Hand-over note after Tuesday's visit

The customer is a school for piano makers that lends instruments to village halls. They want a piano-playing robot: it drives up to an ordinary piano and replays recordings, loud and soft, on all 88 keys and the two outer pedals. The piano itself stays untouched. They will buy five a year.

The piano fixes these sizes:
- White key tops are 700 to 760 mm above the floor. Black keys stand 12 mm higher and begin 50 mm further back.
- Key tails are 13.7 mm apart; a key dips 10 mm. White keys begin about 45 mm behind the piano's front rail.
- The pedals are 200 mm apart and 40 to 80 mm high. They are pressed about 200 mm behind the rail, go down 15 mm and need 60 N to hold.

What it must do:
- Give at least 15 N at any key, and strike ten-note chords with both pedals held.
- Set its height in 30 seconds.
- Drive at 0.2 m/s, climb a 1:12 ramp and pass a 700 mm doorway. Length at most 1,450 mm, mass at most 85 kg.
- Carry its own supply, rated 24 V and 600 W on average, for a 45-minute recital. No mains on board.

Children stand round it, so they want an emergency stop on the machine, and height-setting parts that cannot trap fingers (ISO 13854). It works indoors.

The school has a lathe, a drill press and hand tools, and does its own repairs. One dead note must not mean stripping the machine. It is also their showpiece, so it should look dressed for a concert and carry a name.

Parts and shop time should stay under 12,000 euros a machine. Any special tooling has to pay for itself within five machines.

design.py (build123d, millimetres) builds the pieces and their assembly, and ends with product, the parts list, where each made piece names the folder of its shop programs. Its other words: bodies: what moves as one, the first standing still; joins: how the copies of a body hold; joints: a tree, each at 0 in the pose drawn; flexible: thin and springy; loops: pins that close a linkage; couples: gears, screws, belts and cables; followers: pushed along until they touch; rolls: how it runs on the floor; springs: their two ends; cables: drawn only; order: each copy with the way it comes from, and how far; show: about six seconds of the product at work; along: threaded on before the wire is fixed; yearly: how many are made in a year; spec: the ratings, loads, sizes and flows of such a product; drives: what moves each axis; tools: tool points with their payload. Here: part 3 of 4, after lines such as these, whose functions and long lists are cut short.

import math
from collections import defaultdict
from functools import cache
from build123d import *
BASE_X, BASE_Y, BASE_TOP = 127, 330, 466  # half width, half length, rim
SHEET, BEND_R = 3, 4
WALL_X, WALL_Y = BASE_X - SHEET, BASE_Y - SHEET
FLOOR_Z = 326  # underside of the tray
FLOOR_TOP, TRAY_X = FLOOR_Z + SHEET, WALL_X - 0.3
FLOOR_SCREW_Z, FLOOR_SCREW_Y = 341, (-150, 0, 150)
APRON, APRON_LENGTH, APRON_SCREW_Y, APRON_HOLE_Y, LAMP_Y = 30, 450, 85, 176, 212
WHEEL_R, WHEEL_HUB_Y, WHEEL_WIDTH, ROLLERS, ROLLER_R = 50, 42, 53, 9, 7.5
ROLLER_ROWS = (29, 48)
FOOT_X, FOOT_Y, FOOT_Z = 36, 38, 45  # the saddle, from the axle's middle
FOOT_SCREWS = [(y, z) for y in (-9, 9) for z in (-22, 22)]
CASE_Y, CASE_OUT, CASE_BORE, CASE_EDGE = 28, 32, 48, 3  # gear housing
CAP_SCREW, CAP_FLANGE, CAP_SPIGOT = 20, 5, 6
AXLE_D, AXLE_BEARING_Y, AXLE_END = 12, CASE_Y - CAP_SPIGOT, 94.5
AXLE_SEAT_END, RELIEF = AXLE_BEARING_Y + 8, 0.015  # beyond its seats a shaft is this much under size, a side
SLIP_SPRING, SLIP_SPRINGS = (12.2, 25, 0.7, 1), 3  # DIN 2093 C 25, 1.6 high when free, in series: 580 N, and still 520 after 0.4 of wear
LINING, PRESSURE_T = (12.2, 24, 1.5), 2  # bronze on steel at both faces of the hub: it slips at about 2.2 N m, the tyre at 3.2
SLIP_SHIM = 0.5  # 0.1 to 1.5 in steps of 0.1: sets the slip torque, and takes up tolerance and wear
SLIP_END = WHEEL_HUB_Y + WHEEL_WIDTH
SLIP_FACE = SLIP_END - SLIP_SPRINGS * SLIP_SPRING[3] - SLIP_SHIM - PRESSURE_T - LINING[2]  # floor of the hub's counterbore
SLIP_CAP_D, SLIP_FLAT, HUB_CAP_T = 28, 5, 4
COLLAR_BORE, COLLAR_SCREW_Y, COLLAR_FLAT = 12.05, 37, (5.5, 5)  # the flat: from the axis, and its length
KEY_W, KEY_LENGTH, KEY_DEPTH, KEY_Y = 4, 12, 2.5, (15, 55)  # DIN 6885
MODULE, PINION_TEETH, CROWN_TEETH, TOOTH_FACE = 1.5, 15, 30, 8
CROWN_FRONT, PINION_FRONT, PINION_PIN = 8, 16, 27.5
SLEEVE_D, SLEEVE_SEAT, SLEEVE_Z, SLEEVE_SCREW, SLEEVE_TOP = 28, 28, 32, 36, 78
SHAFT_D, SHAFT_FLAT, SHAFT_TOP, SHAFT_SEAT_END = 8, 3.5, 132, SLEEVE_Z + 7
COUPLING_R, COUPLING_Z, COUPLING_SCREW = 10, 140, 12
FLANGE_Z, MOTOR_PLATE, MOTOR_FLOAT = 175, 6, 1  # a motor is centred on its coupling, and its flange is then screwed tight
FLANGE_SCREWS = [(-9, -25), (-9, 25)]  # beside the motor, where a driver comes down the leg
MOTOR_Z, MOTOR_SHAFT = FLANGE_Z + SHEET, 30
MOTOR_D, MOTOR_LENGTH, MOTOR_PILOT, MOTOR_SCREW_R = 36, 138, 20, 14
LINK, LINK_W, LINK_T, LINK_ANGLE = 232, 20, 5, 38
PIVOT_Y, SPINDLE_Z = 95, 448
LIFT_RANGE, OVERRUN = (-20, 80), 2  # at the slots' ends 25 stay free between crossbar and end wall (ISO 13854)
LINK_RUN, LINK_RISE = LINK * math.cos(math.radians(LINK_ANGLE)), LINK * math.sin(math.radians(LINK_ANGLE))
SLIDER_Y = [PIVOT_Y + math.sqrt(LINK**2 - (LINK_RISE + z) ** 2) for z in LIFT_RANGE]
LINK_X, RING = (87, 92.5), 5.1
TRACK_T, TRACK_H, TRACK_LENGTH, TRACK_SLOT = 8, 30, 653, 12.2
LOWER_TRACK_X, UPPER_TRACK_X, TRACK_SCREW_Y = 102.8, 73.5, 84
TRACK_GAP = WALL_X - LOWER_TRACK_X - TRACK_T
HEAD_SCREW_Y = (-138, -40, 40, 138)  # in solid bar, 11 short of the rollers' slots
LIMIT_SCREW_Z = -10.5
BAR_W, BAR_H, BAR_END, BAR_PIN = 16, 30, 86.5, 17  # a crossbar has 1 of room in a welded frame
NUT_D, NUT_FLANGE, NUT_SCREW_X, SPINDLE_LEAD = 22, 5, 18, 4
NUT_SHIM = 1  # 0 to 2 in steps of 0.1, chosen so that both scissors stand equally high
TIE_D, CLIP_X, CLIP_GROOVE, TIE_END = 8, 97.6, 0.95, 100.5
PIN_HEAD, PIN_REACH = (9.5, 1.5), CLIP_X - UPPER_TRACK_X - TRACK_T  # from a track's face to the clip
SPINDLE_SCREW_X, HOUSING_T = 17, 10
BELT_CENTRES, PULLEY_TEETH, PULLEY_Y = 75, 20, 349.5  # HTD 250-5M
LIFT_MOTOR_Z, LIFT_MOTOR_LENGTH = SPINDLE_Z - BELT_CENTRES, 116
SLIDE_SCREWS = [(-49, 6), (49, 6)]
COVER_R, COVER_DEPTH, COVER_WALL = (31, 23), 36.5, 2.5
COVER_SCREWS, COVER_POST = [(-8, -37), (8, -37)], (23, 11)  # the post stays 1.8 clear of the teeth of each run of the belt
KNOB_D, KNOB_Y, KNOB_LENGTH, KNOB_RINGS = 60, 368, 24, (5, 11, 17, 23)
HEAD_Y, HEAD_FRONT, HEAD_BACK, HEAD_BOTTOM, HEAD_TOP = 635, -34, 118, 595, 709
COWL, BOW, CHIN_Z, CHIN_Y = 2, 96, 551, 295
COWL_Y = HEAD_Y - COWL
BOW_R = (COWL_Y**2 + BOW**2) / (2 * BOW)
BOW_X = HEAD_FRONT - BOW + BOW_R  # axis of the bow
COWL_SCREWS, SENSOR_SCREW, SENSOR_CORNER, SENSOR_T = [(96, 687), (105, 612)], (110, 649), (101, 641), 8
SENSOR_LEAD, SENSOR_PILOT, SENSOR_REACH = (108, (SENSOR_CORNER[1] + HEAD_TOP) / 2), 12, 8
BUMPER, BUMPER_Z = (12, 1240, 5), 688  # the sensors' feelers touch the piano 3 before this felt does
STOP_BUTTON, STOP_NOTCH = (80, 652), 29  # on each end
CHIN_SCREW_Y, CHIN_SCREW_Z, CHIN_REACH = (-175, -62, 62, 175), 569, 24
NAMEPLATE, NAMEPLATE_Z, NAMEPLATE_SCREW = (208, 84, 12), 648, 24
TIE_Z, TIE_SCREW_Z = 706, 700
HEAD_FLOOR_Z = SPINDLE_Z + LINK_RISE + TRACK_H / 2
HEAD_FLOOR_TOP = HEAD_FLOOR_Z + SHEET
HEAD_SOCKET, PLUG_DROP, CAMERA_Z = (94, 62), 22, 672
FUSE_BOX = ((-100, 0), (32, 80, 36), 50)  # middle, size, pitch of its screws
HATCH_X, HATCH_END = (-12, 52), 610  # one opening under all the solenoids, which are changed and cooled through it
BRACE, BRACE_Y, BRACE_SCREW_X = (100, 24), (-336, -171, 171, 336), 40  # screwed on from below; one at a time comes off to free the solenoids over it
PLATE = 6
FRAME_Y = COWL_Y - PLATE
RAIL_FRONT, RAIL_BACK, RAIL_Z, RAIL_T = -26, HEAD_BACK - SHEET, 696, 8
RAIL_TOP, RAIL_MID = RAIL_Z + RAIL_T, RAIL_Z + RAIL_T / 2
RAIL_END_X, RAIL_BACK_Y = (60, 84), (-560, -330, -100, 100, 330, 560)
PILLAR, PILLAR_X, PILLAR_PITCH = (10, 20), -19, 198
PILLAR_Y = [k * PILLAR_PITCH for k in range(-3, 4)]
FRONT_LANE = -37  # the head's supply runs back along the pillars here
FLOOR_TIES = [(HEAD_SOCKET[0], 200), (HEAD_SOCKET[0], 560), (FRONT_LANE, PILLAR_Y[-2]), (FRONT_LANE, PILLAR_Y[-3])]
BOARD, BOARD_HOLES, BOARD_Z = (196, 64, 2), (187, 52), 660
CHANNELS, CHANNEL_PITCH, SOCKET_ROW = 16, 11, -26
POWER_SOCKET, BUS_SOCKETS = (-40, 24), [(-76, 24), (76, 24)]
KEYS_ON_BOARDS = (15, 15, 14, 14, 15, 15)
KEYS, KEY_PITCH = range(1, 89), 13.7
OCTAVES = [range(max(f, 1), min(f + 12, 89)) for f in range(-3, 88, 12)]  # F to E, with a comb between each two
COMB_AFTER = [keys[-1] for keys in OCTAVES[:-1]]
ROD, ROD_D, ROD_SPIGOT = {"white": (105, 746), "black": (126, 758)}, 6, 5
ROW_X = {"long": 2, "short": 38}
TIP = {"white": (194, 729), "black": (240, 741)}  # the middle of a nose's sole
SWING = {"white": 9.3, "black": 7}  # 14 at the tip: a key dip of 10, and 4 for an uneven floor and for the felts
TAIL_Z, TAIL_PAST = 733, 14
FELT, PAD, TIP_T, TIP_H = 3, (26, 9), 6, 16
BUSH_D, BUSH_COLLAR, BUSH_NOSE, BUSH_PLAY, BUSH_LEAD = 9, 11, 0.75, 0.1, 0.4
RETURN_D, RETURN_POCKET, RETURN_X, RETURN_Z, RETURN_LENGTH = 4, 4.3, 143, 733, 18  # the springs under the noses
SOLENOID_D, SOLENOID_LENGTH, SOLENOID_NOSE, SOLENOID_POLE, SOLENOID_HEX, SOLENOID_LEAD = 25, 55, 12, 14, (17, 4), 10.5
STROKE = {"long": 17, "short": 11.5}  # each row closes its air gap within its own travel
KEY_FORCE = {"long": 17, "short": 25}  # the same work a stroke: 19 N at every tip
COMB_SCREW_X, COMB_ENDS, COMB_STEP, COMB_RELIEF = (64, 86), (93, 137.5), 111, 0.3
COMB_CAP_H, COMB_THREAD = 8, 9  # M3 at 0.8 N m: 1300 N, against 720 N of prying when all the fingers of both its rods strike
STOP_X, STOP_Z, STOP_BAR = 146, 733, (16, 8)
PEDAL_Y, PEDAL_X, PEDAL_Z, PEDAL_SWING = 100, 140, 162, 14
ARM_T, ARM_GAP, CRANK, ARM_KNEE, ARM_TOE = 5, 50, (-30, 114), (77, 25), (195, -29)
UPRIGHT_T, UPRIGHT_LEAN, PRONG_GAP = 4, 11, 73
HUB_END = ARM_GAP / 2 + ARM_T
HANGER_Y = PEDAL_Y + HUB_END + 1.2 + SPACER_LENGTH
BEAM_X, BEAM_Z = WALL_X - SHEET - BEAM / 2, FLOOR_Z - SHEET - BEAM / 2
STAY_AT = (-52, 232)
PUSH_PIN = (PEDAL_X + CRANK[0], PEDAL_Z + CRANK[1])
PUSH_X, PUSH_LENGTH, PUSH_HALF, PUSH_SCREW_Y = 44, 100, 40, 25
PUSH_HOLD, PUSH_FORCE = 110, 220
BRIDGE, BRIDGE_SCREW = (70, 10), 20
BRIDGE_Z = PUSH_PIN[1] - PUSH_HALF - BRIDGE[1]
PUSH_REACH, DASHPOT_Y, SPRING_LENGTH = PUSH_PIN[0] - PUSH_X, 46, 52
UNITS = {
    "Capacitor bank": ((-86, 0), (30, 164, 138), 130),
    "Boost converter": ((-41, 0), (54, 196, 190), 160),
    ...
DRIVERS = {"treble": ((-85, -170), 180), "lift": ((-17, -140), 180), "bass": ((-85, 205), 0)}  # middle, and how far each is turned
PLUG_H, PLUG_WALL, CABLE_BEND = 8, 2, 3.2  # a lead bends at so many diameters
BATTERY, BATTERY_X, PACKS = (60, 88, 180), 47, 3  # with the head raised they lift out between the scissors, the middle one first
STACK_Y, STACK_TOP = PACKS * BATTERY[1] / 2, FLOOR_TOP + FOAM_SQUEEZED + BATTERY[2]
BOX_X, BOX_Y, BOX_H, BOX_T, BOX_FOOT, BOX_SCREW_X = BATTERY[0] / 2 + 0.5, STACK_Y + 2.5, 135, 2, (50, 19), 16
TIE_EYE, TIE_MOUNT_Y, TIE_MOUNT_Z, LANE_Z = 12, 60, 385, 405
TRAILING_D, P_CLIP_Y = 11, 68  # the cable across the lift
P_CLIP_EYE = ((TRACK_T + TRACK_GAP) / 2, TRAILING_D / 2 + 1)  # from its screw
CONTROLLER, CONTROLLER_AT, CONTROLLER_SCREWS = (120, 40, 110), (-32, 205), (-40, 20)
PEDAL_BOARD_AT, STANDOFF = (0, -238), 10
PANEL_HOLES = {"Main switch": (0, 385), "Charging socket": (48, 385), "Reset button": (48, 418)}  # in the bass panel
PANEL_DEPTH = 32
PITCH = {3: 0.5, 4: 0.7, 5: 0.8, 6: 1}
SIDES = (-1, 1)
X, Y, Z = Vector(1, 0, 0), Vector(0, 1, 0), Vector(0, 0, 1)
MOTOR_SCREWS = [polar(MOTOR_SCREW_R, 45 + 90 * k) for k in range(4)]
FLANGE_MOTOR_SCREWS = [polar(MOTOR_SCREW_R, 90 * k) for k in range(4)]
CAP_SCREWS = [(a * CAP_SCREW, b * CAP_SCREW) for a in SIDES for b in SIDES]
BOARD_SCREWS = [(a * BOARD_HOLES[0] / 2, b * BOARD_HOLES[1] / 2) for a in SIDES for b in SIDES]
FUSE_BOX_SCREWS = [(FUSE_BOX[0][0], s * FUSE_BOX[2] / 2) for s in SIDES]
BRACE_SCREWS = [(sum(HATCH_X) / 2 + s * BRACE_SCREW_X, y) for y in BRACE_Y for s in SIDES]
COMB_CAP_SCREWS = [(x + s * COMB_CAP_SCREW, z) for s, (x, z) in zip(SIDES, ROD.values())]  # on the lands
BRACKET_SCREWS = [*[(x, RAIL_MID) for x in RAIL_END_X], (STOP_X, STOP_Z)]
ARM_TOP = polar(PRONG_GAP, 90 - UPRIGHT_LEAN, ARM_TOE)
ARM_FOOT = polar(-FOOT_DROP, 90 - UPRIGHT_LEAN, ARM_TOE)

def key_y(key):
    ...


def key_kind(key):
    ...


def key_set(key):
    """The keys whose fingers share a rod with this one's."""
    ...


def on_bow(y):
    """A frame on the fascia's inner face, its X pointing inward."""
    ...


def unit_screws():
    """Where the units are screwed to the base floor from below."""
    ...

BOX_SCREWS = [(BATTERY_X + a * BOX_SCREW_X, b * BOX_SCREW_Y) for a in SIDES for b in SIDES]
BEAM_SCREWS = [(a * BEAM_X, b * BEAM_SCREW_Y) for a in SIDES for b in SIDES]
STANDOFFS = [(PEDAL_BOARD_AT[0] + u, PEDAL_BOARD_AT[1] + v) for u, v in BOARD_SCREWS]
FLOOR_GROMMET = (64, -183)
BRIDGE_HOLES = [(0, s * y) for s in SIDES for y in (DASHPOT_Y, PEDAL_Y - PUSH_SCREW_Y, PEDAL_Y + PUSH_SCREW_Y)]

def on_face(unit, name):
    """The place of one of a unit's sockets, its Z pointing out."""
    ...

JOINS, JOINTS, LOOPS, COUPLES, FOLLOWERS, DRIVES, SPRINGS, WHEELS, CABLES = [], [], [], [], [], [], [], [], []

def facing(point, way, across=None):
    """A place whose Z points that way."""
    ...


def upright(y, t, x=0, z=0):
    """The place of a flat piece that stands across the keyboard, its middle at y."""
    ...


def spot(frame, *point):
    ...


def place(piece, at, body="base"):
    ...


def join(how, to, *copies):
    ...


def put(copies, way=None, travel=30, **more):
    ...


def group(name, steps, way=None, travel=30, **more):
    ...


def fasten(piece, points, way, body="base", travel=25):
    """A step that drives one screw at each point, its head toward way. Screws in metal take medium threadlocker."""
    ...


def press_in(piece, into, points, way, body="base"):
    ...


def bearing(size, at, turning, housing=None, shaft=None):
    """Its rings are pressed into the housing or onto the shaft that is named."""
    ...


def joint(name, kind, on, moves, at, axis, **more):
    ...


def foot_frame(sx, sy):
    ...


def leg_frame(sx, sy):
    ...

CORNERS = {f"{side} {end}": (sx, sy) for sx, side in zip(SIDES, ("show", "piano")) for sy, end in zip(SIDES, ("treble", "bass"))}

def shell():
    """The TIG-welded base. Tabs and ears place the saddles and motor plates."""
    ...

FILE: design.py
def wheel_drive(corner):
    foot, frame = foot_frame(*CORNERS[corner]), leg_frame(*CORNERS[corner])
    out, along, up = Plane(frame).x_dir, Plane(frame).y_dir, Plane(frame).z_dir
    wheel, rotor, slipping = f"{corner} wheel", f"{corner} pinion", f"{corner} slip wheel"
    keyed = math.prod(CORNERS[corner])  # the axle's end that lies further from the robot's middle
    on_axle = lambda y, s=1: frame * facing((0, s * y, 0), Y * s, Z)
    on_shaft = lambda z: frame * Pos(0, 0, z)
    set_screw = lambda z: fasten("Set screw M4x6", [spot(frame, -SHAFT_FLAT - 6, 0, z)], -out, rotor, 12)

    motor_at = on_shaft(MOTOR_Z) * Rot(180, 0, 0)
    motor = [place("Gearmotor", motor_at * Rot(0, 0, 45)), place("Gearmotor shaft", motor_at, rotor)]
    flanged = [put(motor), put(place("Motor flange", on_shaft(FLANGE_Z)), -up, 40),
               fasten("Countersunk screw M3x8", [spot(frame, x, y, FLANGE_Z) for x, y in FLANGE_MOTOR_SCREWS], -up)]

    sleeve, shaft, pinion = place("Pinion sleeve", frame), place("Pinion shaft", frame, rotor), place("Bevel pinion", frame * Rot(0, 0, 90 - 90 * keyed), rotor)
    pin = place("Dowel 3x16", frame * facing((-8, 0, PINION_PIN), X), rotor)
    join("press", shaft, pin)
    join("press", pinion, pin)
    coupling = [place("Coupling hub", on_shaft(COUPLING_Z) * Rot(180, 0, 0), rotor), place("Coupling spider", on_shaft(COUPLING_Z), rotor),
                place("Coupling hub", on_shaft(COUPLING_Z), rotor)]
    cartridge = [put(sleeve), put(bearing(608, on_shaft(SLEEVE_TOP - 7), rotor, housing=sleeve), up),
                 *group(f"{corner} pinion shaft", [put(shaft), put(pinion, -up), put(pin, out), put(bearing(608, on_shaft(SLEEVE_Z), rotor, shaft=shaft), up, 105),
                                                   put(place("Bearing spacer", frame, rotor), up, 100)], -up, 120),
                 put(place("Clip 6", on_shaft(SLEEVE_TOP), rotor), -out)]

    housing, axle, crown = place("Gear housing", foot), place("Axle", on_axle(0, keyed), wheel), place("Bevel wheel", on_axle(0, keyed), wheel)
    keys = [place("Parallel key", frame * Pos(0, keyed * y, AXLE_D / 2 - KEY_DEPTH), wheel) for y in KEY_Y]
    join("press", axle, *keys)
    bearings = [put(bearing(6001, on_axle(AXLE_BEARING_Y, s), wheel, shaft=axle), along * s, 80) for s in SIDES]
    gearbox = [put(housing), *group(f"{corner} axle", [put(axle), put(keys[0], up), put(crown, along * keyed, 100), *bearings], along, 140)]
    for s in SIDES:
        gearbox += [put(place("Bearing cap", foot * facing((0, s * CASE_Y, 0), Y * s, Z)), along * s, 90),
                    fasten("Button screw M4x12", [spot(foot, x, s * (CASE_Y + CAP_FLANGE), z) for x, z in CAP_SCREWS], along * s)]
    gearbox += [put(place("Clutch collar", on_axle(0, -keyed), wheel), along * -keyed, 70),
                fasten("Set screw M4x6", [spot(frame, 0, -keyed * COLLAR_SCREW_Y, COLLAR_FLAT[0] + 6)], up, wheel, 12)]
    steps = [*group(f"{corner} gearbox", gearbox, -Z, 90),
             fasten("Button screw M5x10", [spot(foot, -FOOT_X, y, z) for y, z in FOOT_SCREWS], -Plane(foot).x_dir),
             *group(f"{corner} cartridge", cartridge, path=[up * 35, out * -70]),
             fasten("Set screw M4x8", [spot(frame, 0, SLEEVE_D / 2 + 8, SLEEVE_SCREW)], along, travel=18),
             put(coupling, path=[up * 10.5, out * -70]), *group(f"{corner} motor", flanged, up, 320),
             fasten("Button screw M4x10", [spot(frame, x, y, MOTOR_Z) for x, y in FLANGE_SCREWS], up),
             *[set_screw(COUPLING_Z + s * COUPLING_SCREW) for s in SIDES]]

    def omni(piece, s, body):
        hub = on_axle(WHEEL_HUB_Y, s)
        return [place(piece, hub, body), *[place("Omni rollers", hub * Pos(0, 0, z) * Rot(0, 0, row * 180 / ROLLERS), body) for row, z in enumerate(ROLLER_ROWS)]]

    def cap(piece, s):
        return [put(place(piece, on_axle(SLIP_END, s), wheel), along * s), fasten("Button screw M5x12", [spot(on_axle(SLIP_END, s), 0, 0, HUB_CAP_T)], along * s, wheel)]

    outer, inner, inward = omni("Omni wheel", keyed, wheel), omni("Slip wheel", -keyed, slipping), along * -keyed
    steps += [put(place("Wheel spacer", on_axle(AXLE_SEAT_END, keyed), wheel), -inward, 70), put(keys[1], up, 10), put(outer, -inward, 60), *cap("Hub cap", keyed)]
    linings = [place("Friction washer", on_axle(y, -keyed), slipping) for y in (WHEEL_HUB_Y - LINING[2], SLIP_FACE)]
    join("glue", inner[0], *linings)  # bonded like brake linings, so that only bronze and steel rub
    stack, high = SLIP_END - SLIP_SPRINGS * SLIP_SPRING[3], SLIP_SPRING[3]
    clutch = [place("Pressure washer", on_axle(SLIP_FACE + LINING[2], -keyed), wheel), place("Clutch shim", on_axle(stack - SLIP_SHIM, -keyed), wheel),
              *[place("Disc spring", on_axle(stack + (k + 0.5) * high, -keyed) * Rot(180 * (k + 1), 0, 0) * Pos(0, 0, -high / 2), wheel) for k in range(SLIP_SPRINGS)]]
    steps += [*group(slipping, [put(inner), put(linings[0], -inward), put(linings[1], inward)], inward, 60), *[put(copy, inward) for copy in clutch], *cap("Clutch cap", -keyed)]

    joint(wheel, "hinge", "base", wheel, frame.position, along)
    joint(slipping, "hinge", wheel, slipping, on_axle(WHEEL_HUB_Y, -keyed).position, along, holds_by=[clutch[0], linings[1]])
    joint(rotor, "hinge", "base", rotor, spot(frame, 0, 0, SLEEVE_TOP), up)
    COUPLES.append({"follows": rotor, "drive": wheel, "ratio": -keyed * CROWN_TEETH / PINION_TEETH, "between": [pinion, crown]})
    DRIVES.append({"joint": wheel, "by": motor, "rated": 4.7, "peak": 9, "speed": 330, "brake": True})
    WHEELS.append([wheel, *outer, *inner])
    return steps

def pedal(s, name):
    """One pedal's solenoid and dashpot, and its forked arm: the steps for each."""
    y, body, ram = s * PEDAL_Y, f"{name} pedal", f"{name} plunger"
    on_arm = lambda p, across=0: (PEDAL_X + p[0], y + across, PEDAL_Z + p[1])
    seat, beside, eye, back = Pos(PUSH_X, y, PUSH_PIN[1]), Pos(PUSH_X, s * DASHPOT_Y, PUSH_PIN[1]), on_arm(CRANK), Vector(PUSH_X - PUSH_LENGTH / 2, y, PUSH_PIN[1])
    solenoid, plunger, spring = place("Pedal solenoid", seat), place("Pedal plunger", seat, ram), place("Pedal spring", facing(back, -X))
    dashpot, rod = place("Dashpot", beside), place("Dashpot rod", beside, ram)
    pin = place("Dowel 8x90", facing(on_arm(CRANK, s * HUB_END), Y * -s), ram)
    lock = fasten("Set screw M4x6", [(eye[0] + TIE_D / 2 + 6, at, eye[2]) for at in (y, s * DASHPOT_Y)], X, ram, 12)

    hub = place("Pedal hub", facing(on_arm((0, 0)), Y), body)
    rungs = [place("Pedal rung", facing(on_arm(p), Y), body) for p in (ARM_TOE, ARM_TOP)]
    sole, rolling = facing(on_arm(ARM_FOOT), Y), f"{name} foot"
    roller, foot = place("Foot roller", sole, rolling), place("Pedal foot", sole, rolling)
    join("press", roller, foot)
    arm, toe = [put(hub)], [put(place("Foot axle", sole, body)), *group(rolling, [put(roller), put(foot, Y, 50)], Y, 50)]
    for a in SIDES:
        side = place("Pedal arm", upright(y + a * (HUB_END - ARM_T / 2), ARM_T, PEDAL_X, PEDAL_Z), body)
        bush = place("Flanged bush", facing(on_arm((0, 0), a * HUB_END), Y * a), body)
        join("press", hub, side, bush)
        x, middle, z = on_arm(ARM_TOE, a * (ARM_GAP - UPRIGHT_T) / 2)
        arm += [put(side, Y * a), put(bush, Y * a)]
        toe += [put(place("Pedal upright", upright(middle, UPRIGHT_T, x, z) * Rot(0, 0, 90 - UPRIGHT_LEAN), body), Y * a),
                fasten("Button screw M5x12", [on_arm(ARM_FOOT, a * ARM_GAP / 2)], Y * a, body)]
    arm += [*group(f"{name} toe", toe, X, 60), put(rungs, X, 40)]
    arm += [fasten("Button screw M5x20", [on_arm(p, a * HUB_END) for p in (ARM_TOE, ARM_TOP)], Y * a, body) for a in SIDES]

    joint(body, "hinge", "base", body, on_arm((0, 0)), Y, range=[0, PEDAL_SWING])
    joint(rolling, "hinge", body, rolling, sole.position, Y)
    joint(ram, "slide", "base", ram, seat.position, X)
    LOOPS.append({"type": "slot", "between": [body, ram], "at": eye, "axis": Y, "along": Z.rotate(Axis.Y, -PEDAL_SWING / 2)})
    SPRINGS.append({"copy": spring, "from": ["base", back], "to": [ram, back - X * SPRING_LENGTH]})
    DRIVES.append({"joint": body, "by": [solenoid, plunger], "rated": PUSH_HOLD * CRANK[1] / 1000, "peak": PUSH_FORCE * CRANK[1] / 1000, "speed": 100})
    spacer = put(place("Wheel spacer", facing((PEDAL_X, s * HANGER_Y, PEDAL_Z), Y * -s)), Y * s)
    return [put([solenoid, plunger, spring], Z), put([dashpot, rod], Z)], [*group(f"{name} arm", arm, Y * s, 90), spacer], [put(pin, Y * s, 100), lock]


def pedal_unit():
    (sustain, sustain_arm, sustain_pin), (soft, soft_arm, soft_pin) = pedal(-1, "sustain"), pedal(1, "soft")
    steps = [put(place("Solenoid bridge", Pos(PUSH_X, 0, BRIDGE_Z))), *sustain, *soft,
             fasten("Button screw M5x16", [(PUSH_X + x, y, BRIDGE_Z) for x, y in BRIDGE_HOLES], -Z),
             *group("pedal arms", [put(place("Pedal shaft", facing((PEDAL_X, 0, PEDAL_Z), Y))), *sustain_arm, *soft_arm], -Z, 120), *sustain_pin, *soft_pin]
    for s in SIDES:
        y = s * (HANGER_Y + PLATE)
        steps += [put(place("Pedal hanger", upright(y - s * PLATE / 2, PLATE)), Y * s),
                  fasten("Button screw M5x16", [(PUSH_X + a * BRIDGE_SCREW, y, BRIDGE_Z + BRIDGE[1] / 2) for a in SIDES], Y * s)]
        if s < 0:
            steps.append(put([*[place("Pedal beam", facing((a * BEAM_X, 0, BEAM_Z), Z, X * a)) for a in SIDES],
                              place("Pedal stay", facing((STAY_AT[0], 0, STAY_AT[1]), Y))], Y, 280))
        steps.append(fasten("Button screw M6x16", [(x, y, z) for x, z in ((-BEAM_X, BEAM_Z), (BEAM_X, BEAM_Z), (PEDAL_X, PEDAL_Z), STAY_AT)], Y * s))
    for s in SIDES:
        apron, lamp = place("Apron", facing((s * WALL_X, 0, FLOOR_Z), Y * -s, X * -s)), place("Pilot lamp", facing((s * WALL_X, s * LAMP_Y, BEAM_Z), X * s))
        steps += [put(apron, X * s, 40), fasten("Button screw M5x12", [(s * WALL_X, a * APRON_SCREW_Y, BEAM_Z) for a in SIDES], X * s), put(lamp, X * s)]
    return [*group("pedal unit", steps, -Z, 340), fasten("Button screw M5x16", [(x, y, FLOOR_TOP) for x, y in BEAM_SCREWS], Z)]


PEDAL_BOARD = facing((*PEDAL_BOARD_AT, FLOOR_Z + STANDOFF), Z, -X)
DRIVER_AT = {name: Pos(*at, FLOOR_TOP) * Rot(0, 0, turn) for name, (at, turn) in DRIVERS.items()}
LANE_X = BATTERY_X - BOX_X - BOX_T - TIE_EYE  # of the ties between the battery box and the boost converter


def battery_box():
    walls = [place("Battery wall", facing((BATTERY_X, 0, FLOOR_TOP), Z, X * s)) for s in SIDES]
    join("weld", *walls)
    nuts = [press_in("Clinch nut M4", wall, [(x, y, FLOOR_TOP + BOX_T) for x, y in BOX_SCREWS if s * y > 0], Z) for wall, s in zip(walls, SIDES)]
    return group("battery box", [put(walls[0]), put(walls[1], Y), *nuts], Z, 160)


def tray():
    """The base floor with the pedal unit below it and the supply on it."""
    floor = place("Base floor", Location())
    standoffs = [place("Standoff", Pos(x, y, FLOOR_Z)) for x, y in STANDOFFS]
    join("press", floor, *standoffs)
    steps = group("tray", [put(floor), put(standoffs, -Z), put(place("Grommet", Pos(*FLOOR_GROMMET, FLOOR_Z)), Z),
                           *[press_in("Clinch nut M5", floor, [(s * (TRAY_X - SHEET), y, FLOOR_SCREW_Z) for y in FLOOR_SCREW_Y], X * -s) for s in SIDES]], Z, 160)
    steps += [fasten("Button screw M5x10", [(s * BASE_X, y, FLOOR_SCREW_Z) for y in FLOOR_SCREW_Y], X * s) for s in SIDES]
    steps += [put(place("Controller", Pos(*CONTROLLER_AT, FLOOR_Z)), -Z), fasten("Button screw M4x8", [(x, CONTROLLER_AT[1], FLOOR_TOP) for x in CONTROLLER_SCREWS], Z),
              put([place(name, Pos(*at, FLOOR_TOP)) for name, (at, _, _) in UNITS.items()] + [place("Motor driver", at) for at in DRIVER_AT.values()], Z, 160),
              *battery_box(), fasten("Button screw M4x8", [(x, y, FLOOR_Z) for x, y in unit_screws() + BOX_SCREWS], -Z),
              put(place("Driver board", PEDAL_BOARD), Z, 160), fasten("Button screw M3x8", [spot(PEDAL_BOARD, u, v, BOARD[2]) for u, v in BOARD_SCREWS], Z)]
    pad, strap = place("Battery pad", Pos(BATTERY_X, 0, FLOOR_TOP)), place("Battery strap", Pos(BATTERY_X, 0, FLOOR_Z))
    join("glue", floor, pad)
    steps += [put(pad, Z, 160), *[put(place("Battery", Pos(BATTERY_X, (k + 0.5) * BATTERY[1] - STACK_Y, STACK_TOP - BATTERY[2])), Z, 160) for k in range(PACKS)],
              put(strap, in_place="threaded"), *pedal_unit()]
    for k, s in enumerate(SIDES, 1):
        mounts = [place("Tie mount", facing((s * WALL_X, a * TIE_MOUNT_Y, TIE_MOUNT_Z), X * -s, Y)) for a in SIDES]
        join("glue", f"Side panel-{k}", *mounts)
        steps.append(put(mounts, Z, 100))
    mounts = [place("Tie mount", facing((LANE_X + TIE_EYE, a * TIE_MOUNT_Y, LANE_Z), -X, Y)) for a in SIDES]
    join("glue", "Battery wall-2", *mounts)
    steps.append(put(mounts, Z, 140))
    for (name, (x, z)), way, nut_y in zip(PANEL_HOLES.items(), (-Y, Y, Y), (BASE_Y, WALL_Y, WALL_Y)):
        steps += [put(place(name, facing((x, BASE_Y, z), Y)), way, 40), put(place(f"{name} nut", facing((x, nut_y, z), -way)), -way, 35)]
    return steps


def scissor(s, end, spindle):
    """The two crosses at one end of the lift. The rocker links pivot on the base, the strut links on the head."""
    rocker, strut, slider = f"{end} rocker", f"{end} strut", f"{end} crossbar"
    near, far, top = s * PIVOT_Y, s * (PIVOT_Y + LINK_RUN), SPINDLE_Z + LINK_RISE
    low_pivot, low_slide, high_pivot, high_slide, middle = (near, SPINDLE_Z), (far, SPINDLE_Z), (near, top), (far, top), ((near + far) / 2, (SPINDLE_Z + top) / 2)
    crossbar = place("Crossbar", facing((0, *low_slide), Y, X), slider)
    nut = place("Lift nut", facing((0, far - s * (BAR_W / 2 + NUT_SHIM), SPINDLE_Z), Y * -s, X), slider)
    pins = [place("Dowel 8x40", facing((a * (BAR_END - BAR_PIN), *low_slide), X * a), slider) for a in SIDES]
    join("press", crossbar, *pins)
    on_nut = lambda piece, height: fasten(piece, [(a * NUT_SCREW_X, far - s * (BAR_W / 2 + height), SPINDLE_Z) for a in SIDES], Y * -s, slider)
    rods = [(high_slide, rocker), (middle, rocker)]
    links = [(strut, low_slide, high_pivot), (rocker, low_pivot, high_slide)][::-s]  # the inner link first
    rider = {low_pivot: "base", high_pivot: "head", low_slide: slider, **dict(rods)}

    def ring(piece, a, x, at, way=1):
        return place(piece, facing((a * x, *at), X * a * way, -Z), rider[at])

    def link(piece, a, layer):
        body, foot, head = links[layer]
        copy = place(piece, facing((a * LINK_X[layer], *middle), X * a, Vector(0, *head) - Vector(0, *foot)), body)
        return copy, press_in("Link bush", copy, [(a * LINK_X[layer], *at) for at in (foot, middle, head)], X * a, body)

    tube = place("Tie tube", facing((0, *middle), X), links[0][0])
    inner, bushing = zip(*[link("Inner link", a, 0) for a in SIDES])
    join("weld", tube, *inner)  # TIG all round, throat 2, in a jig that holds the width; the frame is reamed and plated before its bushes go in
    frame = [*group(f"{end} weldment", [put(tube), *[put(copy, X * a) for copy, a in zip(inner, SIDES)]]), *bushing]
    # A frame of struts is pinned to its crossbar at the bench; a frame of rockers hangs on its upper rod
    pinned = group(f"{end} frame", frame, Z, 40) if links[0][0] == strut else []
    hung = [] if pinned else group(f"{end} frame", frame, path=[Z * 30, Y * s * 260])
    first = [*group(slider, [put(crossbar), *pinned, *[put(pin, X * a) for pin, a in zip(pins, SIDES)], on_nut("Nut shim", 0)], Y * s, 125),
             on_nut("Button screw M5x16", NUT_SHIM + NUT_FLANGE)]

    rod_copies = [place("Tie rod", facing((0, *at), X), body) for at, body in rods]
    on_track = {a: put(ring("Link spacer", a, LINK_X[0] - 0.1, high_pivot, -1), X * a) for a in SIDES}
    crosses = [*[put(ring("Track roller", a, LINK_X[0] - 0.1, high_slide, -1), X * a) for a in SIDES], *hung, put(rod_copies, X, 210)]
    for a in SIDES:
        outer, bushes = link("Scissor link", a, 1)
        crosses += [put([ring("Link spacer", a, LINK_X[0] + 0.1, at) for at in links[1][1:] if at != low_pivot], X * a),
                    put(ring("Shim", a, LINK_X[0] + LINK_T, middle), X * a), *group(f"{end} outer link {a:+}", [put(outer), bushes], X * a),
                    put([ring("Link spacer", a, LINK_X[0] + LINK_T + 0.2, at) for at in links[0][1:] if at != low_pivot], X * a),
                    put([ring("Clip 7", a, CLIP_X, at) for at in (high_pivot, high_slide, middle)], Z, 15),
                    put(ring("Track roller", a, CLIP_X, low_slide), X * a)]
    on_pin, last = defaultdict(list), []  # the spacers outside the rocker come with the lower track; the rest follows from inside
    for a in SIDES:
        on_pin[a].append(put(ring("Link spacer", a, CLIP_X, low_pivot), X * -a))
        if links[0][0] == rocker:
            on_pin[a].append(put(ring("Link spacer", a, LINK_X[0] + LINK_T + 0.2, low_pivot), X * -a))
        else:
            last.append(put(ring("Link spacer", a, LINK_X[0] + 0.1, low_pivot), X * -a))
        last.append(put(ring("Clip 7", a, LOWER_TRACK_X - PIN_REACH, low_pivot, -1), Z, 15))

    joint(rocker, "hinge", "base", rocker, (0, *low_pivot), X * s)
    joint(strut, "hinge", rocker, strut, (0, *middle), X * s)
    joint(slider, "slide", "base", slider, (0, *low_slide), Y * -s)
    LOOPS.extend([{"between": [strut, slider], "at": (0, *low_slide), "axis": X}, {"between": [strut, "head"], "at": (0, *high_pivot), "axis": X},
                  {"type": "slot", "between": ["head", rocker], "at": (0, *high_slide), "axis": X, "along": Y}])
    spindle.append(nut)
    return first, on_track, crosses, on_pin, last


SOCKET_AT, P_CLIP_AT = facing((*HEAD_SOCKET, HEAD_FLOOR_Z), -Z, -Y), Pos(LOWER_TRACK_X + TRACK_T / 2, P_CLIP_Y, SPINDLE_Z + TRACK_H / 2)
BOARDS = [facing((PILLAR_X - PILLAR[0] / 2, y - PILLAR_PITCH / 2, BOARD_Z), -X, -Y) for y in PILLAR_Y[:0:-1]]
LIGHT_BARS = [on_bow(y) * Pos(19, 0, HEAD_FLOOR_TOP) for y in (-462, -278, 278, 462)]
HEAD_TIES = [*[facing((x, y, HEAD_FLOOR_TOP), Z, Y) for x, y in FLOOR_TIES], *[facing((RAIL_BACK, s * 330, CAMERA_Z), -X, Y) for s in SIDES]]


def track(piece, a, x, z, way, body):
    """The steps that press a track's two pivot pins in; they point outward (way = 1) or inward."""
    copy = place(piece, facing((a * x, 0, z), X * a, Y * a), body)
    pins = [place("Pivot pin", facing((a * (x + TRACK_T * (way > 0)), s * PIVOT_Y, z), X * a * way), body) for s in SIDES]
    join("press", copy, *pins)
    return [put(copy), put(pins, X * -a * way)]


def lift():
    spindle = [place("Lift spindle", facing((0, 0, SPINDLE_Z), Y, -Z), "spindle")]
    joint("lift", "slide", "base", "head", (0, 0, HEAD_FLOOR_Z), Z, range=LIFT_RANGE)
    first_t, on_track_t, crosses_t, on_pin_t, last_t = scissor(-1, "treble", spindle)
    first_b, on_track_b, crosses_b, on_pin_b, last_b = scissor(1, "bass", spindle)
    floor = place("Head floor", Location(), "head")
    brackets = [place("Chin bracket", on_bow(y), "head") for y in CHIN_SCREW_Y]
    stuck = [place("Light bar", at, "head") for at in LIGHT_BARS] + [place("Tie mount", at, "head") for at in HEAD_TIES]
    join("glue", floor, *stuck)
    steps = [put(floor), press_in("Clinch nut M4", floor, [(x, y, HEAD_FLOOR_TOP) for x, y in BRACE_SCREWS], Z, "head"),
             put([place("Hatch brace", Pos(sum(HATCH_X) / 2, y, HEAD_FLOOR_Z - SHEET), "head") for y in BRACE_Y], -Z),
             fasten("Button screw M4x10", [(x, y, HEAD_FLOOR_Z - SHEET) for x, y in BRACE_SCREWS], -Z, "head"),
             put([place("Pillar", Pos(PILLAR_X, y, 0), "head") for y in PILLAR_Y], Z),
             fasten("Button screw M4x12", [(PILLAR_X, y, HEAD_FLOOR_Z) for y in PILLAR_Y], -Z, "head"),
             put(stuck, Z), put([place("Driver board", at, "head") for at in BOARDS], Z, 70),
             fasten("Button screw M3x8", [spot(at, u, v, BOARD[2]) for at in BOARDS for u, v in BOARD_SCREWS], -X, "head"),
             put(place("Head socket", SOCKET_AT, "head"), -Z, 40), put(place("Head socket nut", facing((*HEAD_SOCKET, HEAD_FLOOR_TOP), Z, Y), "head"), Z, 35),
             put(place("Fuse box", Pos(*FUSE_BOX[0], HEAD_FLOOR_TOP), "head"), Z), fasten("Button screw M4x8", [(x, y, HEAD_FLOOR_Z) for x, y in FUSE_BOX_SCREWS], -Z, "head")]
    upper = {a: [*track("Upper track", a, UPPER_TRACK_X, SPINDLE_Z + LINK_RISE, 1, "head"), on_track_t[a], on_track_b[a]] for a in SIDES}
    lower = {a: track("Lower track", a, LOWER_TRACK_X, SPINDLE_Z, -1, "base") + on_pin_t[a] + on_pin_b[a] for a in SIDES}
    lower[-1] += [put([place("Limit sensor", facing((-LOWER_TRACK_X - TRACK_T, -y, SPINDLE_Z), -X, -Y)) for y in SLIDER_Y], -X),
                  fasten("Button screw M3x16", [(-LOWER_TRACK_X - TRACK_T - 8, -y, SPINDLE_Z + LIMIT_SCREW_Z) for y in SLIDER_Y], -X)]
    lower[1] += [put(place("P-clip", P_CLIP_AT), Z), fasten("Button screw M4x8", [spot(P_CLIP_AT, 0, 0, 1)], Z)]
    scissors = [put(spindle), *first_t, *first_b, *[step for a in SIDES for step in group(f"upper track {a:+}", upper[a], path=[X * -a * 20, Z * 60])],
                *crosses_t, *crosses_b, *[step for a in SIDES for step in group(f"lower track {a:+}", lower[a], X * a)], *last_t, *last_b]
    steps += [*group("scissors", scissors, -Z),
              fasten("Button screw M4x12", [(a * (UPPER_TRACK_X + TRACK_T / 2), y, HEAD_FLOOR_TOP) for a in SIDES for y in HEAD_SCREW_Y], Z, "head")]
    for y, bracket in zip(CHIN_SCREW_Y, brackets):
        steps += group(f"chin bracket {y:+}", [put(bracket), press_in("Clinch nut M5", bracket, [spot(on_bow(y), SHEET, 0, CHIN_SCREW_Z)], on_bow(y).x_axis.direction, "head"),
                                               press_in("Clinch nut M4", bracket, [spot(on_bow(y), CHIN_REACH, 0, HEAD_FLOOR_Z - SHEET)], -Z, "head")], -X, 50)
    steps.append(fasten("Button screw M4x8", [spot(on_bow(y), CHIN_REACH, 0, HEAD_FLOOR_TOP) for y in CHIN_SCREW_Y], Z, "head"))

    motor_at = facing((0, SHEET - WALL_Y, LIFT_MOTOR_Z), -Y, Z)
    motor, slide = [place("Lift motor", motor_at), place("Lift motor shaft", motor_at, "lift motor")], place("Motor slide", upright(SHEET / 2 - WALL_Y, SHEET, 0, LIFT_MOTOR_Z))
    on_slide = lambda points, y: [(x, y, LIFT_MOTOR_Z + z) for x, z in points]
    steps = [*group("lift motor", [put(slide), press_in("Clinch nut M4", slide, on_slide(SLIDE_SCREWS, SHEET - WALL_Y), Y), put(motor, Y),
                                   fasten("Button screw M3x8", on_slide(MOTOR_SCREWS, -WALL_Y), -Y)], path=[Y * 28, Z * 140]),
             fasten("Button screw M4x10", on_slide(SLIDE_SCREWS, -BASE_Y), -Y),  # beside the cover: they are slackened to put the belt on and to tighten it
             *group("lift", steps, Z, 120), put(place("Head plug", SOCKET_AT, "head"), -Z),
             put([place("Spacer", facing((a * WALL_X, b * TRACK_SCREW_Y, SPINDLE_Z), X * -a)) for a in SIDES for b in SIDES], Z, 40)]
    for s in SIDES:
        at = facing((0, s * BASE_Y, SPINDLE_Z), Y * s, X)
        housing = place("Spindle housing", at)
        steps += [fasten("Button screw M5x25", [(s * BASE_X, b * TRACK_SCREW_Y, SPINDLE_Z) for b in SIDES], X * s, travel=30),
                  *group(f"spindle bearing {s:+}", [put(housing), put(bearing(608, at, "spindle", housing, spindle[0]), Y * -s)], Y * s, 60),
                  fasten("Button screw M4x16", [(a * SPINDLE_SCREW_X, s * (BASE_Y + HOUSING_T), SPINDLE_Z) for a in SIDES], Y * s)]
    pulleys = [place("Pulley", facing((0, -PULLEY_Y, LIFT_MOTOR_Z), Y, Z), "lift motor"), place("Pulley", facing((0, -PULLEY_Y, SPINDLE_Z), -Y, -Z), "spindle")]
    belt = place("Belt", upright(-PULLEY_Y, 0, 0, SPINDLE_Z))
    steps += group("belt drive", [put(pulleys), put(belt, in_place="wound")], -Y, 50)  # the endless belt is looped over the loose pulleys
    steps += [fasten("Set screw M4x6", [(0, 10 - PULLEY_Y, LIFT_MOTOR_Z - SHAFT_FLAT - 6)], -Z, "lift motor"),
              fasten("Set screw M4x6", [(0, -10 - PULLEY_Y, SPINDLE_Z + SHAFT_FLAT + 6)], Z, "spindle"),
              put(place("Belt cover", upright(-BASE_Y, 0, 0, SPINDLE_Z)), -Y, 60),
              fasten("Button screw M4x40", [(x, 2 - BASE_Y - COVER_DEPTH, SPINDLE_Z + z) for x, z in COVER_SCREWS], -Y, travel=45),
              put(place("Knob", upright(-KNOB_Y, 0, 0, SPINDLE_Z), "spindle"), -Y),
              fasten("Set screw M4x6", [(0, -KNOB_Y - 5, SPINDLE_Z + SHAFT_FLAT + 6)], Z, "spindle")]

    joint("spindle", "hinge", "base", "spindle", (0, 0, SPINDLE_Z), Y)
    joint("lift motor", "hinge", "base", "lift motor", motor_at.position, Y)
    COUPLES.extend([{"follows": "spindle", "drive": "treble crossbar", "ratio": -360 / SPINDLE_LEAD, "between": spindle[:2], "unit": True},
                    {"follows": "lift motor", "drive": "spindle", "between": pulleys, "belt": belt}])
    DRIVES.append({"joint": "lift", "by": motor, "rated": 600, "peak": 1200, "speed": 8, "brake": True})
    return steps


def finger(key):
    """One lever with its bush, felts and tip, and the solenoid and spring that move it."""
    tail, colour = key_kind(key)
    y, body, (x, z), (tip_x, sole), mates = key_y(key), f"finger {key}", ROD[colour], TIP[colour], key_set(key)
    at = upright(y, PLATE, x, z)
    lever = place(f"{tail.title()} {colour} lever", at, body)
    bush = place("Short bush" if key == mates[0] else "Lever bush" if key - 1 in mates else "Long bush", at, body)
    pads = [place("Felt pad", Pos(ROW_X[tail], y, TAIL_Z - FELT), body), place("Tip felt", Pos(tip_x, y, sole - FELT), body)]
    tip = place("Fingertip", upright(y, TIP_T, tip_x, sole - FELT), body)
    join("press", lever, bush)
    join("glue", lever, *pads, tip)  # the dovetail takes the tip's load; cyanoacrylate only keeps it from creeping sideways

    ram, seat = f"plunger {key}", Pos(ROW_X[tail], y, RAIL_Z)
    solenoid = [place("Key solenoid", seat, "head"), place({"long": "Key plunger", "short": "Back plunger"}[tail], seat, ram)]
    joint(body, "hinge", "head", body, (x, y, z), Y, range=[0, SWING[colour]])
    joint(ram, "slide", "head", ram, seat.position, Z, range=[0, STROKE[tail]])
    FOLLOWERS.append({"joint": ram, "between": [solenoid[1], pads[0]], "toward": 1})
    DRIVES.append({"joint": ram, "by": solenoid, "rated": KEY_FORCE[tail] / 4, "peak": KEY_FORCE[tail], "speed": 50 * STROKE[tail]})
    spring = place("Return spring", Pos(RETURN_X, y, RETURN_Z), "head")
    SPRINGS.append({"copy": spring, "from": ["head", (RETURN_X, y, RETURN_Z)], "to": [body, (RETURN_X, y, RETURN_Z + RETURN_LENGTH)]})
    return solenoid, spring, group(body, [put(lever), put(bush, Y, 15), put(pads, -Z, 10), put(tip, Y, 12)], Y, 13 * KEY_PITCH)


def finger_set(keys, fingers):
    """The white or the black fingers of one octave: threaded on their rod at the bench, then laid on their springs and in the combs' seats."""
    colour, octave = key_kind(keys[0])[1], next(k for k in OCTAVES if keys[0] in k)
    (x, z), end, nose = ROD[colour], (octave == OCTAVES[0]) - (octave == OCTAVES[-1]), PLATE / 2 + BUSH_NOSE + BUSH_PLAY
    on_rod = lambda piece, y, s=1: place(piece, facing((x, y, z), Y * s, Z), "head")
    steps = [put(on_rod("End rod", end * FRAME_Y, end) if end else on_rod("Pivot rod", key_y((octave[0] + octave[-1]) / 2)))]
    for key in reversed(keys):
        sleeve = lambda s: [put(on_rod("Pitch sleeve", key_y(key) + s * (nose + (KEY_PITCH - BUSH_PLAY) / 2), -1), Y, 13 * KEY_PITCH)]
        steps += sleeve(-1) if key % 12 in (2, 7) and key + 2 < KEYS[-1] else []  # above A sharp and D sharp
        steps += fingers[key - 1] + (sleeve(1) if key % 12 == 10 else [])  # below F sharp
    if end:
        y = key_y(keys[0] if end > 0 else keys[-1]) + end * (nose + 4)
        steps += [put(on_rod("Rod collar", y), Y * end, 70), fasten("Set screw M4x6", [(x, y, z + ROD_D / 2 + 5.99)], Z, "head")]
    return group(f"{colour} fingers from {keys[0]}", steps, Z, 70)


def head():
    solenoids, springs, fingers = zip(*[finger(key) for key in KEYS])
    rail, comb_y = place("Solenoid rail", Pos(0, 0, RAIL_Z), "head"), [key_y(key + 0.5) for key in COMB_AFTER]
    rest_felts = [place("Rest felt", Pos(ROW_X[tail], s * KEY_PITCH / 2, RAIL_TOP), "head") for tail, s in zip(("short", "long"), SIDES)]
    stop_rail, stop_felt = place("Stop rail", Pos(STOP_X, 0, STOP_Z), "head"), place("Stop felt", Pos(STOP_X, 0, STOP_Z + STOP_BAR[1] / 2), "head")
    bumper = place("Bumper felt", facing((HEAD_BACK, 0, BUMPER_Z), X, Z), "head")
    join("glue", rail, *rest_felts)
    join("glue", stop_rail, stop_felt)
    join("glue", "Head floor-1", bumper)
    steps = [put(bumper, X), put(place("Camera", facing((RAIL_BACK, 0, CAMERA_Z), X, Y), "head"), -X),
             fasten("Button screw M3x8", [(HEAD_BACK, s * 14, CAMERA_Z) for s in SIDES], X, "head")]
    steps += group("solenoid rail", [put(rail), put([place("Comb", upright(y, PLATE), "head") for y in comb_y], Z),
                                     fasten("Button screw M3x16", [(x, y, RAIL_Z) for x in COMB_SCREW_X for y in comb_y], -Z, "head"),
                                     *[put(unit, -Z, 40) for unit in solenoids], *[put(felt, path=[X * -15, Z * 60]) for felt in rest_felts]], Z, 100)
    steps += [fasten("Button screw M4x16", [(PILLAR_X, y, RAIL_TOP) for y in PILLAR_Y], Z, "head"),
              fasten("Button screw M4x10", [(HEAD_BACK, y, RAIL_MID) for y in RAIL_BACK_Y], X, "head"),
              put(stop_rail, Z), put(stop_felt, Z), put(springs, Z)]
    steps += [step for colour in ROD for key in KEYS if key == key_set(key)[0] and key_kind(key)[1] == colour for step in finger_set(key_set(key), fingers)]
    steps += [put([place("Comb cap", facing((x, y + s * PLATE / 2, z), Y * -s, X * s), "head") for s, (x, z) in zip(SIDES, ROD.values()) for y in comb_y], Z),
              fasten("Button screw M3x16", [(x, y, z + COMB_CAP_H) for x, z in COMB_CAP_SCREWS for y in comb_y], Z, "head")]
    for s, end in zip(SIDES, ("treble", "bass")):
        outside = lambda at, off=0: (at[0], s * (COWL_Y + off), at[1])
        bracket = [put(place("End bracket", upright(s * (COWL_Y - PLATE / 2), PLATE), "head")), put(place("Docking sensor", facing(outside(SENSOR_LEAD), Y * s, X), "head"), Y * s),
                   fasten("Button screw M4x16", [outside(SENSOR_SCREW, SENSOR_T)], Y * s, "head"),
                   fasten("Stop button", [outside(STOP_BUTTON)], Y * s, "head", 40), fasten("Stop button nut", [outside(STOP_BUTTON, -PLATE)], Y * -s, "head", 35)]
        steps += [*group(f"{end} bracket", bracket, Y * s, 40), fasten("Countersunk screw M4x16", [outside(at) for at in BRACKET_SCREWS], Y * s, "head")]
    return steps


def cowl():
    nose = BOW_X - BOW_R
    fascia, deck = place("Fascia", Location(), "head"), place("Deck", Pos(0, 0, HEAD_TOP - COWL), "head")
    ends = [place("End plate", upright(s * (HEAD_Y - COWL / 2), COWL), "head") for s in SIDES]
    join("weld", fascia, deck, *ends)  # TIG, dressed flush
    join("weld", deck, *ends)
    tie = place("Bow tie", facing((nose - TRACK_GAP, 0, TIE_Z), -X, -Y), "head")
    steps = group("cowl", [put(fascia), put(deck, X), *[put(end, Y * s) for end, s in zip(ends, SIDES)],
                           put(place("Nameplate", facing((nose, 0, NAMEPLATE_Z), -X, -Y), "head"), -X),
                           fasten("Button screw M4x8", [(nose + COWL, 0, NAMEPLATE_Z + s * NAMEPLATE_SCREW) for s in SIDES], X, "head"),
                           put(place("Spacer", facing((nose, 0, TIE_SCREW_Z), -X), "head"), -X),
                           *group("bow tie", [put(tie), press_in("Insert", tie, [(nose - TRACK_GAP, 0, TIE_SCREW_Z)], X, "head")], -X),  # melted in
                           fasten("Button screw M4x20", [(nose + COWL, 0, TIE_SCREW_Z)], X, "head")], -X, 260)
    steps += [fasten("Button screw M5x10", [spot(on_bow(y), -COWL, 0, CHIN_SCREW_Z)], -on_bow(y).x_axis.direction, "head") for y in CHIN_SCREW_Y]
    return steps + [fasten("Button screw M4x8", [(x, s * HEAD_Y, z) for x, z in COWL_SCREWS], Y * s, "head") for s in SIDES]


ORDER = [*shell(), *[step for corner in CORNERS for step in wheel_drive(corner)], *tray(), *lift(), *head(), *cowl()]


def cable(d, colour, *stations, body="base"):
    """A cable through stations (point, direction), or (point, direction, body) where it has changed bodies."""
    CABLES.append({"d": d, "finish": f"{colour} plastic", "through": [[(*on, body)[0], at, Vector(way).normalized()] for at, way, *on in stations]})


def socket(board, at, leaving=False):
    return spot(board, *at, BOARD[2]), Plane(board).z_dir * (1 if leaving else -1), "base" if board is PEDAL_BOARD else "head"


def channel(k):
    return (k - (CHANNELS - 1) / 2) * CHANNEL_PITCH, SOCKET_ROW


def lead(d, colour, *points, body="base"):
    """A cable that runs straight from point to point, bent round each corner."""
    points = [Vector(p) for p in points]
    ways = [(b - a).normalized() for a, b in zip(points, points[1:])]
    stations, r = [(points[0], ways[0])], CABLE_BEND * d
    for p, come, go in zip(points[1:], ways, ways[1:]):
        half = math.radians(come.get_angle(go)) / 2
        crown = (p + (go - come).normalized() * (r / math.cos(half) - r), come + go)
        stations += [(p - come * r * math.tan(half), come), *[crown] * (half > 0.4), (p + go * r * math.tan(half), go)]
    cable(d, colour, *stations, (points[-1], ways[-1]), body=body)


def over(start, z, *via):
    """The points of a lead that rises from start to height z, passes over each (x, y), and comes down at the last point."""
    return [start, *[(*tuple(p)[:2], z) for p in (start, *via)], via[-1]]


def plug(unit, name):
    """Where a lead leaves the plug on one of the base's units or motor drivers."""
    at, kind = (DRIVER_AT[unit], "Motor driver") if unit in DRIVERS else (Pos(*UNITS[unit][0], FLOOR_TOP), unit)
    return spot(at * on_face(kind, name), 0, 0, PLUG_H)


def level(side, top):
    """The points of a lead that leaves a side, and turns to an upright socket."""
    return [side, (top.X, top.Y, side.Z), top]


def terminal(at, size, way, across, on, floor):
    """A station that leaves a unit's face: on its top at x and y from the middle, on a side so far along it and so high."""
    middle = Vector(*at, floor)
    if way == Z:
        return middle + Vector(across, on, size[2]), Z
    return middle + Vector(way.X * size[0] / 2 + abs(way.Y) * across, way.Y * size[1] / 2 + abs(way.X) * across, on), way


def into(station):
    return station[0], -station[1]

def wire_base():
    fused, relay = (lambda name: plug("Fuse block", name)), (lambda name: plug("Safety relay", name))
    panel = lambda name, dx=0, dz=0: Vector(PANEL_HOLES[name][0] + dx, BASE_Y - PANEL_DEPTH, PANEL_HOLES[name][1] + dz)
    port = lambda x, dy=0: Vector(x, CONTROLLER_AT[1] + dy, FLOOR_Z)
    motor = lambda sx, sy, rise: [spot(leg_frame(sx, sy), 0, 0, MOTOR_Z + MOTOR_LENGTH + z) for z in (rise, 0)]
    tied = lambda x, z: [(x, -s * (TIE_MOUNT_Y + 12), z) for s in SIDES]
    rising = lambda start, z: [start, (start.X, start.Y, z)]

    # 24 V
    for k, lane in enumerate((-49, -39, 49)):
        y, end = (k + 0.5) * BATTERY[1] - STACK_Y, plug("Fuse holder", f"pack {k}")
        cable(7, "red", ((68, y, STACK_TOP), Z), ((79, (y + lane) / 2, STACK_TOP + 23), (22, lane - y, 0)), ((90, lane, STACK_TOP), -Z), ((90, lane, end.Z + 30), -Z),
              ((90, lane + 30, end.Z), Y), (end, Y))
    lead(7, "red", *rising(plug("Fuse holder", "plus"), 401), (12, 266, 397), panel("Main switch", 12, 12))
    cable(7, "red", (panel("Main switch", 16, -9), -Y), (plug("Contactor", "in"), -Y))
    cable(7, "red", (panel("Main switch", -16, -9), -Y), (fused("live"), -Y))
    cable(7, "red", (plug("Contactor", "out"), -X), (fused("switched"), -Y))
    lead(7, "black", *over(plug("Fuse holder", "minus"), 407, fused("minus")))
    for colour, pole in (("red", "plus"), ("black", "minus")):
        lead(7, colour, *level(plug("Boost converter", pole), fused(f"boost {pole}")))
    cable(5, "black", (panel("Charging socket"), -Y), ((68, 274, 366), (1, -0.4, -1)), (plug("Fuse holder", "charger"), -Y))
    lead(4, "red", fused("logic"), plug("Logic converter", "in"))
    lead(4, "red", *level(plug("Logic converter", "out"), port(-6, 10)))
    lead(6, "red", *over(fused("bass"), 403, plug("bass", "supply")))
    lead(6, "red", *over(fused("lift"), LANE_Z - 2, *tied(LANE_X - 3.5, 0), (-3, -96), plug("lift", "supply")))
    lead(6, "red", *over(fused("treble"), LANE_Z + 4, (LANE_X, -148), plug("treble", "supply")))

    # Stop circuit
    lead(4, "yellow", *over(fused("relay"), 422, relay("loop")))
    lead(3, "yellow", *over(relay("24 V"), 419, plug("Contactor", "coil")))
    lead(3, "yellow", *over(relay("48 V"), 419, plug("Coil contactor", "coil")))
    lead(3, "yellow", panel("Reset button"), *level(panel("Reset button") - Y * 20, relay("reset")))
    lead(3, "grey", *over(relay("state"), 419, port(-26, 11)))
    lead(5, "black", *over(plug("Coil contactor", "dump"), 411, plug("Dump resistor", "in")))

    # Motors, the drivers' bus, and the limit sensors
    lead(5, "black", *rising(plug("bass", "motor 1"), 388), *motor(-1, 1, 32))
    lead(5, "black", *rising(plug("bass", "motor 2"), 384), (-34, 230, 384), (20, 262, 384), (74, 262, 384), *motor(1, 1, 32))
    lead(5, "black", *rising(plug("treble", "motor 2"), 390), *motor(-1, -1, 32))
    lead(5, "black", *rising(plug("treble", "motor 1"), 406), *motor(1, -1, 44))
    lead(5, "black", *rising(plug("lift", "motor 1"), 378), *[(0, LIFT_MOTOR_LENGTH + SHEET - WALL_Y + dy, LIFT_MOTOR_Z) for dy in (10, 0)])
    lead(3, "grey", *over(port(-28, 5), 378, (-52, 202), plug("bass", "bus in")))
    lead(3, "grey", *over(plug("bass", "bus on"), TIE_MOUNT_Z, (-116, 170), (-115, -110), plug("treble", "bus in")))
    lead(3, "grey", *over(plug("treble", "bus on"), 378, plug("lift", "bus in")))
    for k, y in enumerate(SLIDER_Y, 1):
        lead(3, "grey", *over((-115, -y, SPINDLE_Z - 15), 418, plug("lift", f"limit {k}")))

    # 48 V and the pedals
    start, end = plug("Boost converter", "out"), plug("Capacitor bank", "in")
    lead(9, "red", start, start - Y * 30, (end.X, start.Y - 30, end.Z), end)
    lead(9, "red", *level(plug("Capacitor bank", "out"), plug("Coil contactor", "in")))
    lead(9, "red", *over(plug("Coil contactor", "out"), 422, fused("48 V")))
    lead(6, "red", *over(fused("pedals"), LANE_Z - 2, (LANE_X + 3.5, -160), socket(PEDAL_BOARD, POWER_SOCKET)[0]))
    lead(3, "grey", *rising(port(6, -8), 398), (108, 206, 398), (110, 150, 350), (110, 112, 350), (WALL_X - TIE_EYE, 78, TIE_MOUNT_Z),
         *level(Vector(WALL_X - TIE_EYE, -200, TIE_MOUNT_Z), socket(PEDAL_BOARD, BUS_SOCKETS[0])[0]))
    x, y = FLOOR_GROMMET

    def down(k, dx, dy):
        start, hole = socket(PEDAL_BOARD, channel(k), True), Vector(x + dx, y + dy, FLOOR_Z + STANDOFF + BOARD[2])
        return [start, ((start[0] + hole) / 2 + Z * (hole - start[0]).length / 2, hole - start[0]), (hole, -Z), ((hole.X, hole.Y, FLOOR_Z - 8), -Z)]

    back = PUSH_X - PUSH_LENGTH / 2
    cable(5, "black", *down(2, 1, 5), ((46, -156, 274), (-0.3, 1, -0.2)), ((PUSH_X, -PEDAL_Y - PUSH_HALF, 272), Y))
    cable(5, "black", *down(3, -6, 3), ((-15, -174, 276), -X), ((-66, -135, 282), Y), ((-68, 0, 282), Y), ((back, PEDAL_Y - 30, 250), X))
    cable(2, "blue", *down(1, 2, -5), ((0, -LAMP_Y, 305), -X), ((16 - WALL_X, -LAMP_Y, BEAM_Z), -X))
    cable(2, "blue", *down(0, 7, 0), ((0, -187, 286), -X), ((-73, -140, 287), Y), ((-73, 140, 287), Y), ((0, 172, 290), X), ((50, 174, 295), X), ((WALL_X - 16, LAMP_Y, BEAM_Z), X))
    for k, s in enumerate(SIDES):  # the pedals' position sensors
        cable(2, "grey", ((back, s * PEDAL_Y + 28, 248), -X), ((-26 + 8 * k, s * PEDAL_Y + 42, 248), Y), ((-26 + 8 * k, CONTROLLER_AT[1] - CONTROLLER[1] / 2, 248), Y))

    # One cable crosses the lift. Clip and plug hold it in a loop that rolls outside the links, between the two scissors
    lead(4, "grey", *level(fused("data"), port(-29, -1)))
    eye, end = spot(P_CLIP_AT, P_CLIP_EYE[0], 0, P_CLIP_EYE[1]), spot(SOCKET_AT, PLUG_DROP, 0, PLUG_DROP)
    cable(TRAILING_D, "black", (fused("head"), X), ((56, 160, 365), (1, 0, 0.15)), ((98, 140, 372), (0.6, -0.8, 0.1)), (eye + Vector(0, 42, -60), Z), (eye + Vector(0, 42, -36), Z), (eye + Y * 6, -Y), (eye - Y * 6, -Y),
          ((eye.X - 2, -25, eye.Z + 2), -Y), (((eye.X + end.X) / 2, -82, (eye.Z + end.Z) / 2), Z, "head"), ((end.X + 2, -25, end.Z), Y, "head"), (end, Y, "head"))


def wire_head():
    wire = lambda *a: cable(*a, body="head")
    keys, under, back = iter(KEYS), BOARD_Z - BOARD[1] / 2 - 4, RAIL_Z - SOLENOID_LENGTH + SOLENOID_HEX[1]
    for board, count in zip(BOARDS, KEYS_ON_BOARDS):
        for k, key in zip(range(count), keys):  # each lead passes between the plungers and beside the pillars
            end, x, y = socket(board, channel(k)), ROW_X[key_kind(key)[0]] - SOLENOID_LEAD, key_y(key)
            pillar = min(PILLAR_Y, key=lambda at: abs(at - y))
            past = pillar + math.copysign(max(abs(y - pillar), PILLAR[1] / 2 + 2), end[0].Y - pillar)
            forward = [((x - 7, y, back - 8), -X), ((ROW_X["long"], y, back - 9), -X)] if x > 0 else []
            wire(1.6, "white", ((x, y, back), -Z), *forward, ((-18, past, under + 1), (-1, 0, -0.15)), ((-31, (past + end[0].Y) / 2, under - 3), (-1, (end[0].Y - past) / 12, 0)),
                 ((-39, end[0].Y, under + 3.5), Z), end)

    box = lambda *where: terminal(*FUSE_BOX[:2], *where, floor=HEAD_FLOOR_TOP)
    pin = lambda dx, dy: ((HEAD_SOCKET[0] + dx, HEAD_SOCKET[1] + dy, HEAD_FLOOR_Z + PANEL_DEPTH), Z)
    hub = lambda s, dz: ((RAIL_BACK - 7, s * 18, CAMERA_Z + dz), Y * s)
    # Power and data go round the ends of the solenoids' rows, so that no cable crosses the hatch
    for k, colour in zip(SIDES, ("black", "red")):
        start, (end, _), z = Vector(pin(2.5 * k, 4)[0]), box(X, 22 + 6 * k, 7), HEAD_FLOOR_TOP + 7
        lead(4.5, colour, start, start + Z * 16, start + Vector(0, 34, 16), (start.X, start.Y + 56, z), (start.X, 619 + 2.5 * k, z), (-30 - 2.5 * k, 619 + 2.5 * k, z),
             *[(x - 2.5 * k, y, z) for x, y in ((-30, 578), (-19, 552), (-19, 470), (FRONT_LANE, 420), (FRONT_LANE, end.Y))], end, body="head")
    for s, boards in zip(SIDES, (BOARDS[3:], BOARDS[2::-1])):
        feed = lambda k: socket(boards[k], POWER_SOCKET)
        over = lambda k, dy: Vector(-52, feed(k)[0].Y - s * dy, feed(k)[0].Z)
        wire(6, "red", box(Z, 8, s * 30), feed(0))
        wire(6, "red", box(Y * s, -4, 12), (over(1, 90) + Vector(-14, 0, -62), Y * s), (over(1, 14) - Z * 24, (0.2, s * 0.7, 1)), feed(1))
        wire(6, "red", box(Y * s, 10, 8), ((-56, s * 150, HEAD_FLOOR_TOP + 4), Y * s), ((-54, s * 360, HEAD_FLOOR_TOP + 4), Y * s), (over(2, 18) - Z * 18, (0, s, 1)), feed(2))
        bus, start = socket(boards[2], BUS_SOCKETS[s < 0])[0], Vector(RAIL_BACK - TIE_EYE + 2, s * 18, CAMERA_Z - 3)
        lead(3, "grey", start, (start.X, s * 560, start.Z), (60, s * 614, 678), (-26, s * 614, 678), (-42, s * 586, bus.Z), bus - X * 16, bus, body="head")
        wire(3, "grey", hub(s, 4), *[((RAIL_BACK - TIE_EYE + 2, s * y, CAMERA_Z + 2), Y * s) for y in (320, 340)], ((SENSOR_LEAD[0], s * FRAME_Y, SENSOR_LEAD[1]), Y * s))
    wire(4, "grey", pin(3, -4), into(hub(1, -8)))
    for s, start, at in ((1, pin(-3, -4), (93, 84)), (-1, pin(-7.5, -1), (86, 20))):  # the stop buttons' leads are joined in series at the socket
        wire(3, "yellow", start, ((*at, CAMERA_Z - 6), Y * s), *[((RAIL_BACK - TIE_EYE - 2, s * y, CAMERA_Z - 2), Y * s) for y in (320, 340)],
             ((STOP_BUTTON[0], s * (COWL_Y - PANEL_DEPTH), STOP_BUTTON[1]), Y * s))
    for k in (0, 1, 3, 4):  # each half of the keyboard is one line from the camera's case, which is the head's data hub
        start, end = socket(BOARDS[k], BUS_SOCKETS[1], True), socket(BOARDS[k + 1], BUS_SOCKETS[0])
        wire(3, "grey", start, ((start[0] + end[0]) / 2 - X * 20, -Y), end)
    for light, board in zip(LIGHT_BARS, (BOARDS[5], BOARDS[4], BOARDS[1], BOARDS[0])):
        start = socket(board, channel(CHANNELS - 1), True)
        wire(1.6, "blue", start, (start[0] + Vector(-14, 16, 6), Y), (spot(light, 0, -10, 9), -Z))


wire_base()
wire_head()


def made(folder, material, finish):
    return {"folder": folder, "material": material, "finish": finish}


def threads(d, points, run, pitch=None, male=False):
    return [{"male": male, "d": d, "pitch": pitch or PITCH[d], "from": p, "to": Vector(p) + run} for p in points]


def case_threads(pitch):
    return threads(4, [(0, s * pitch / 2, 0) for s in SIDES], Z * 8)
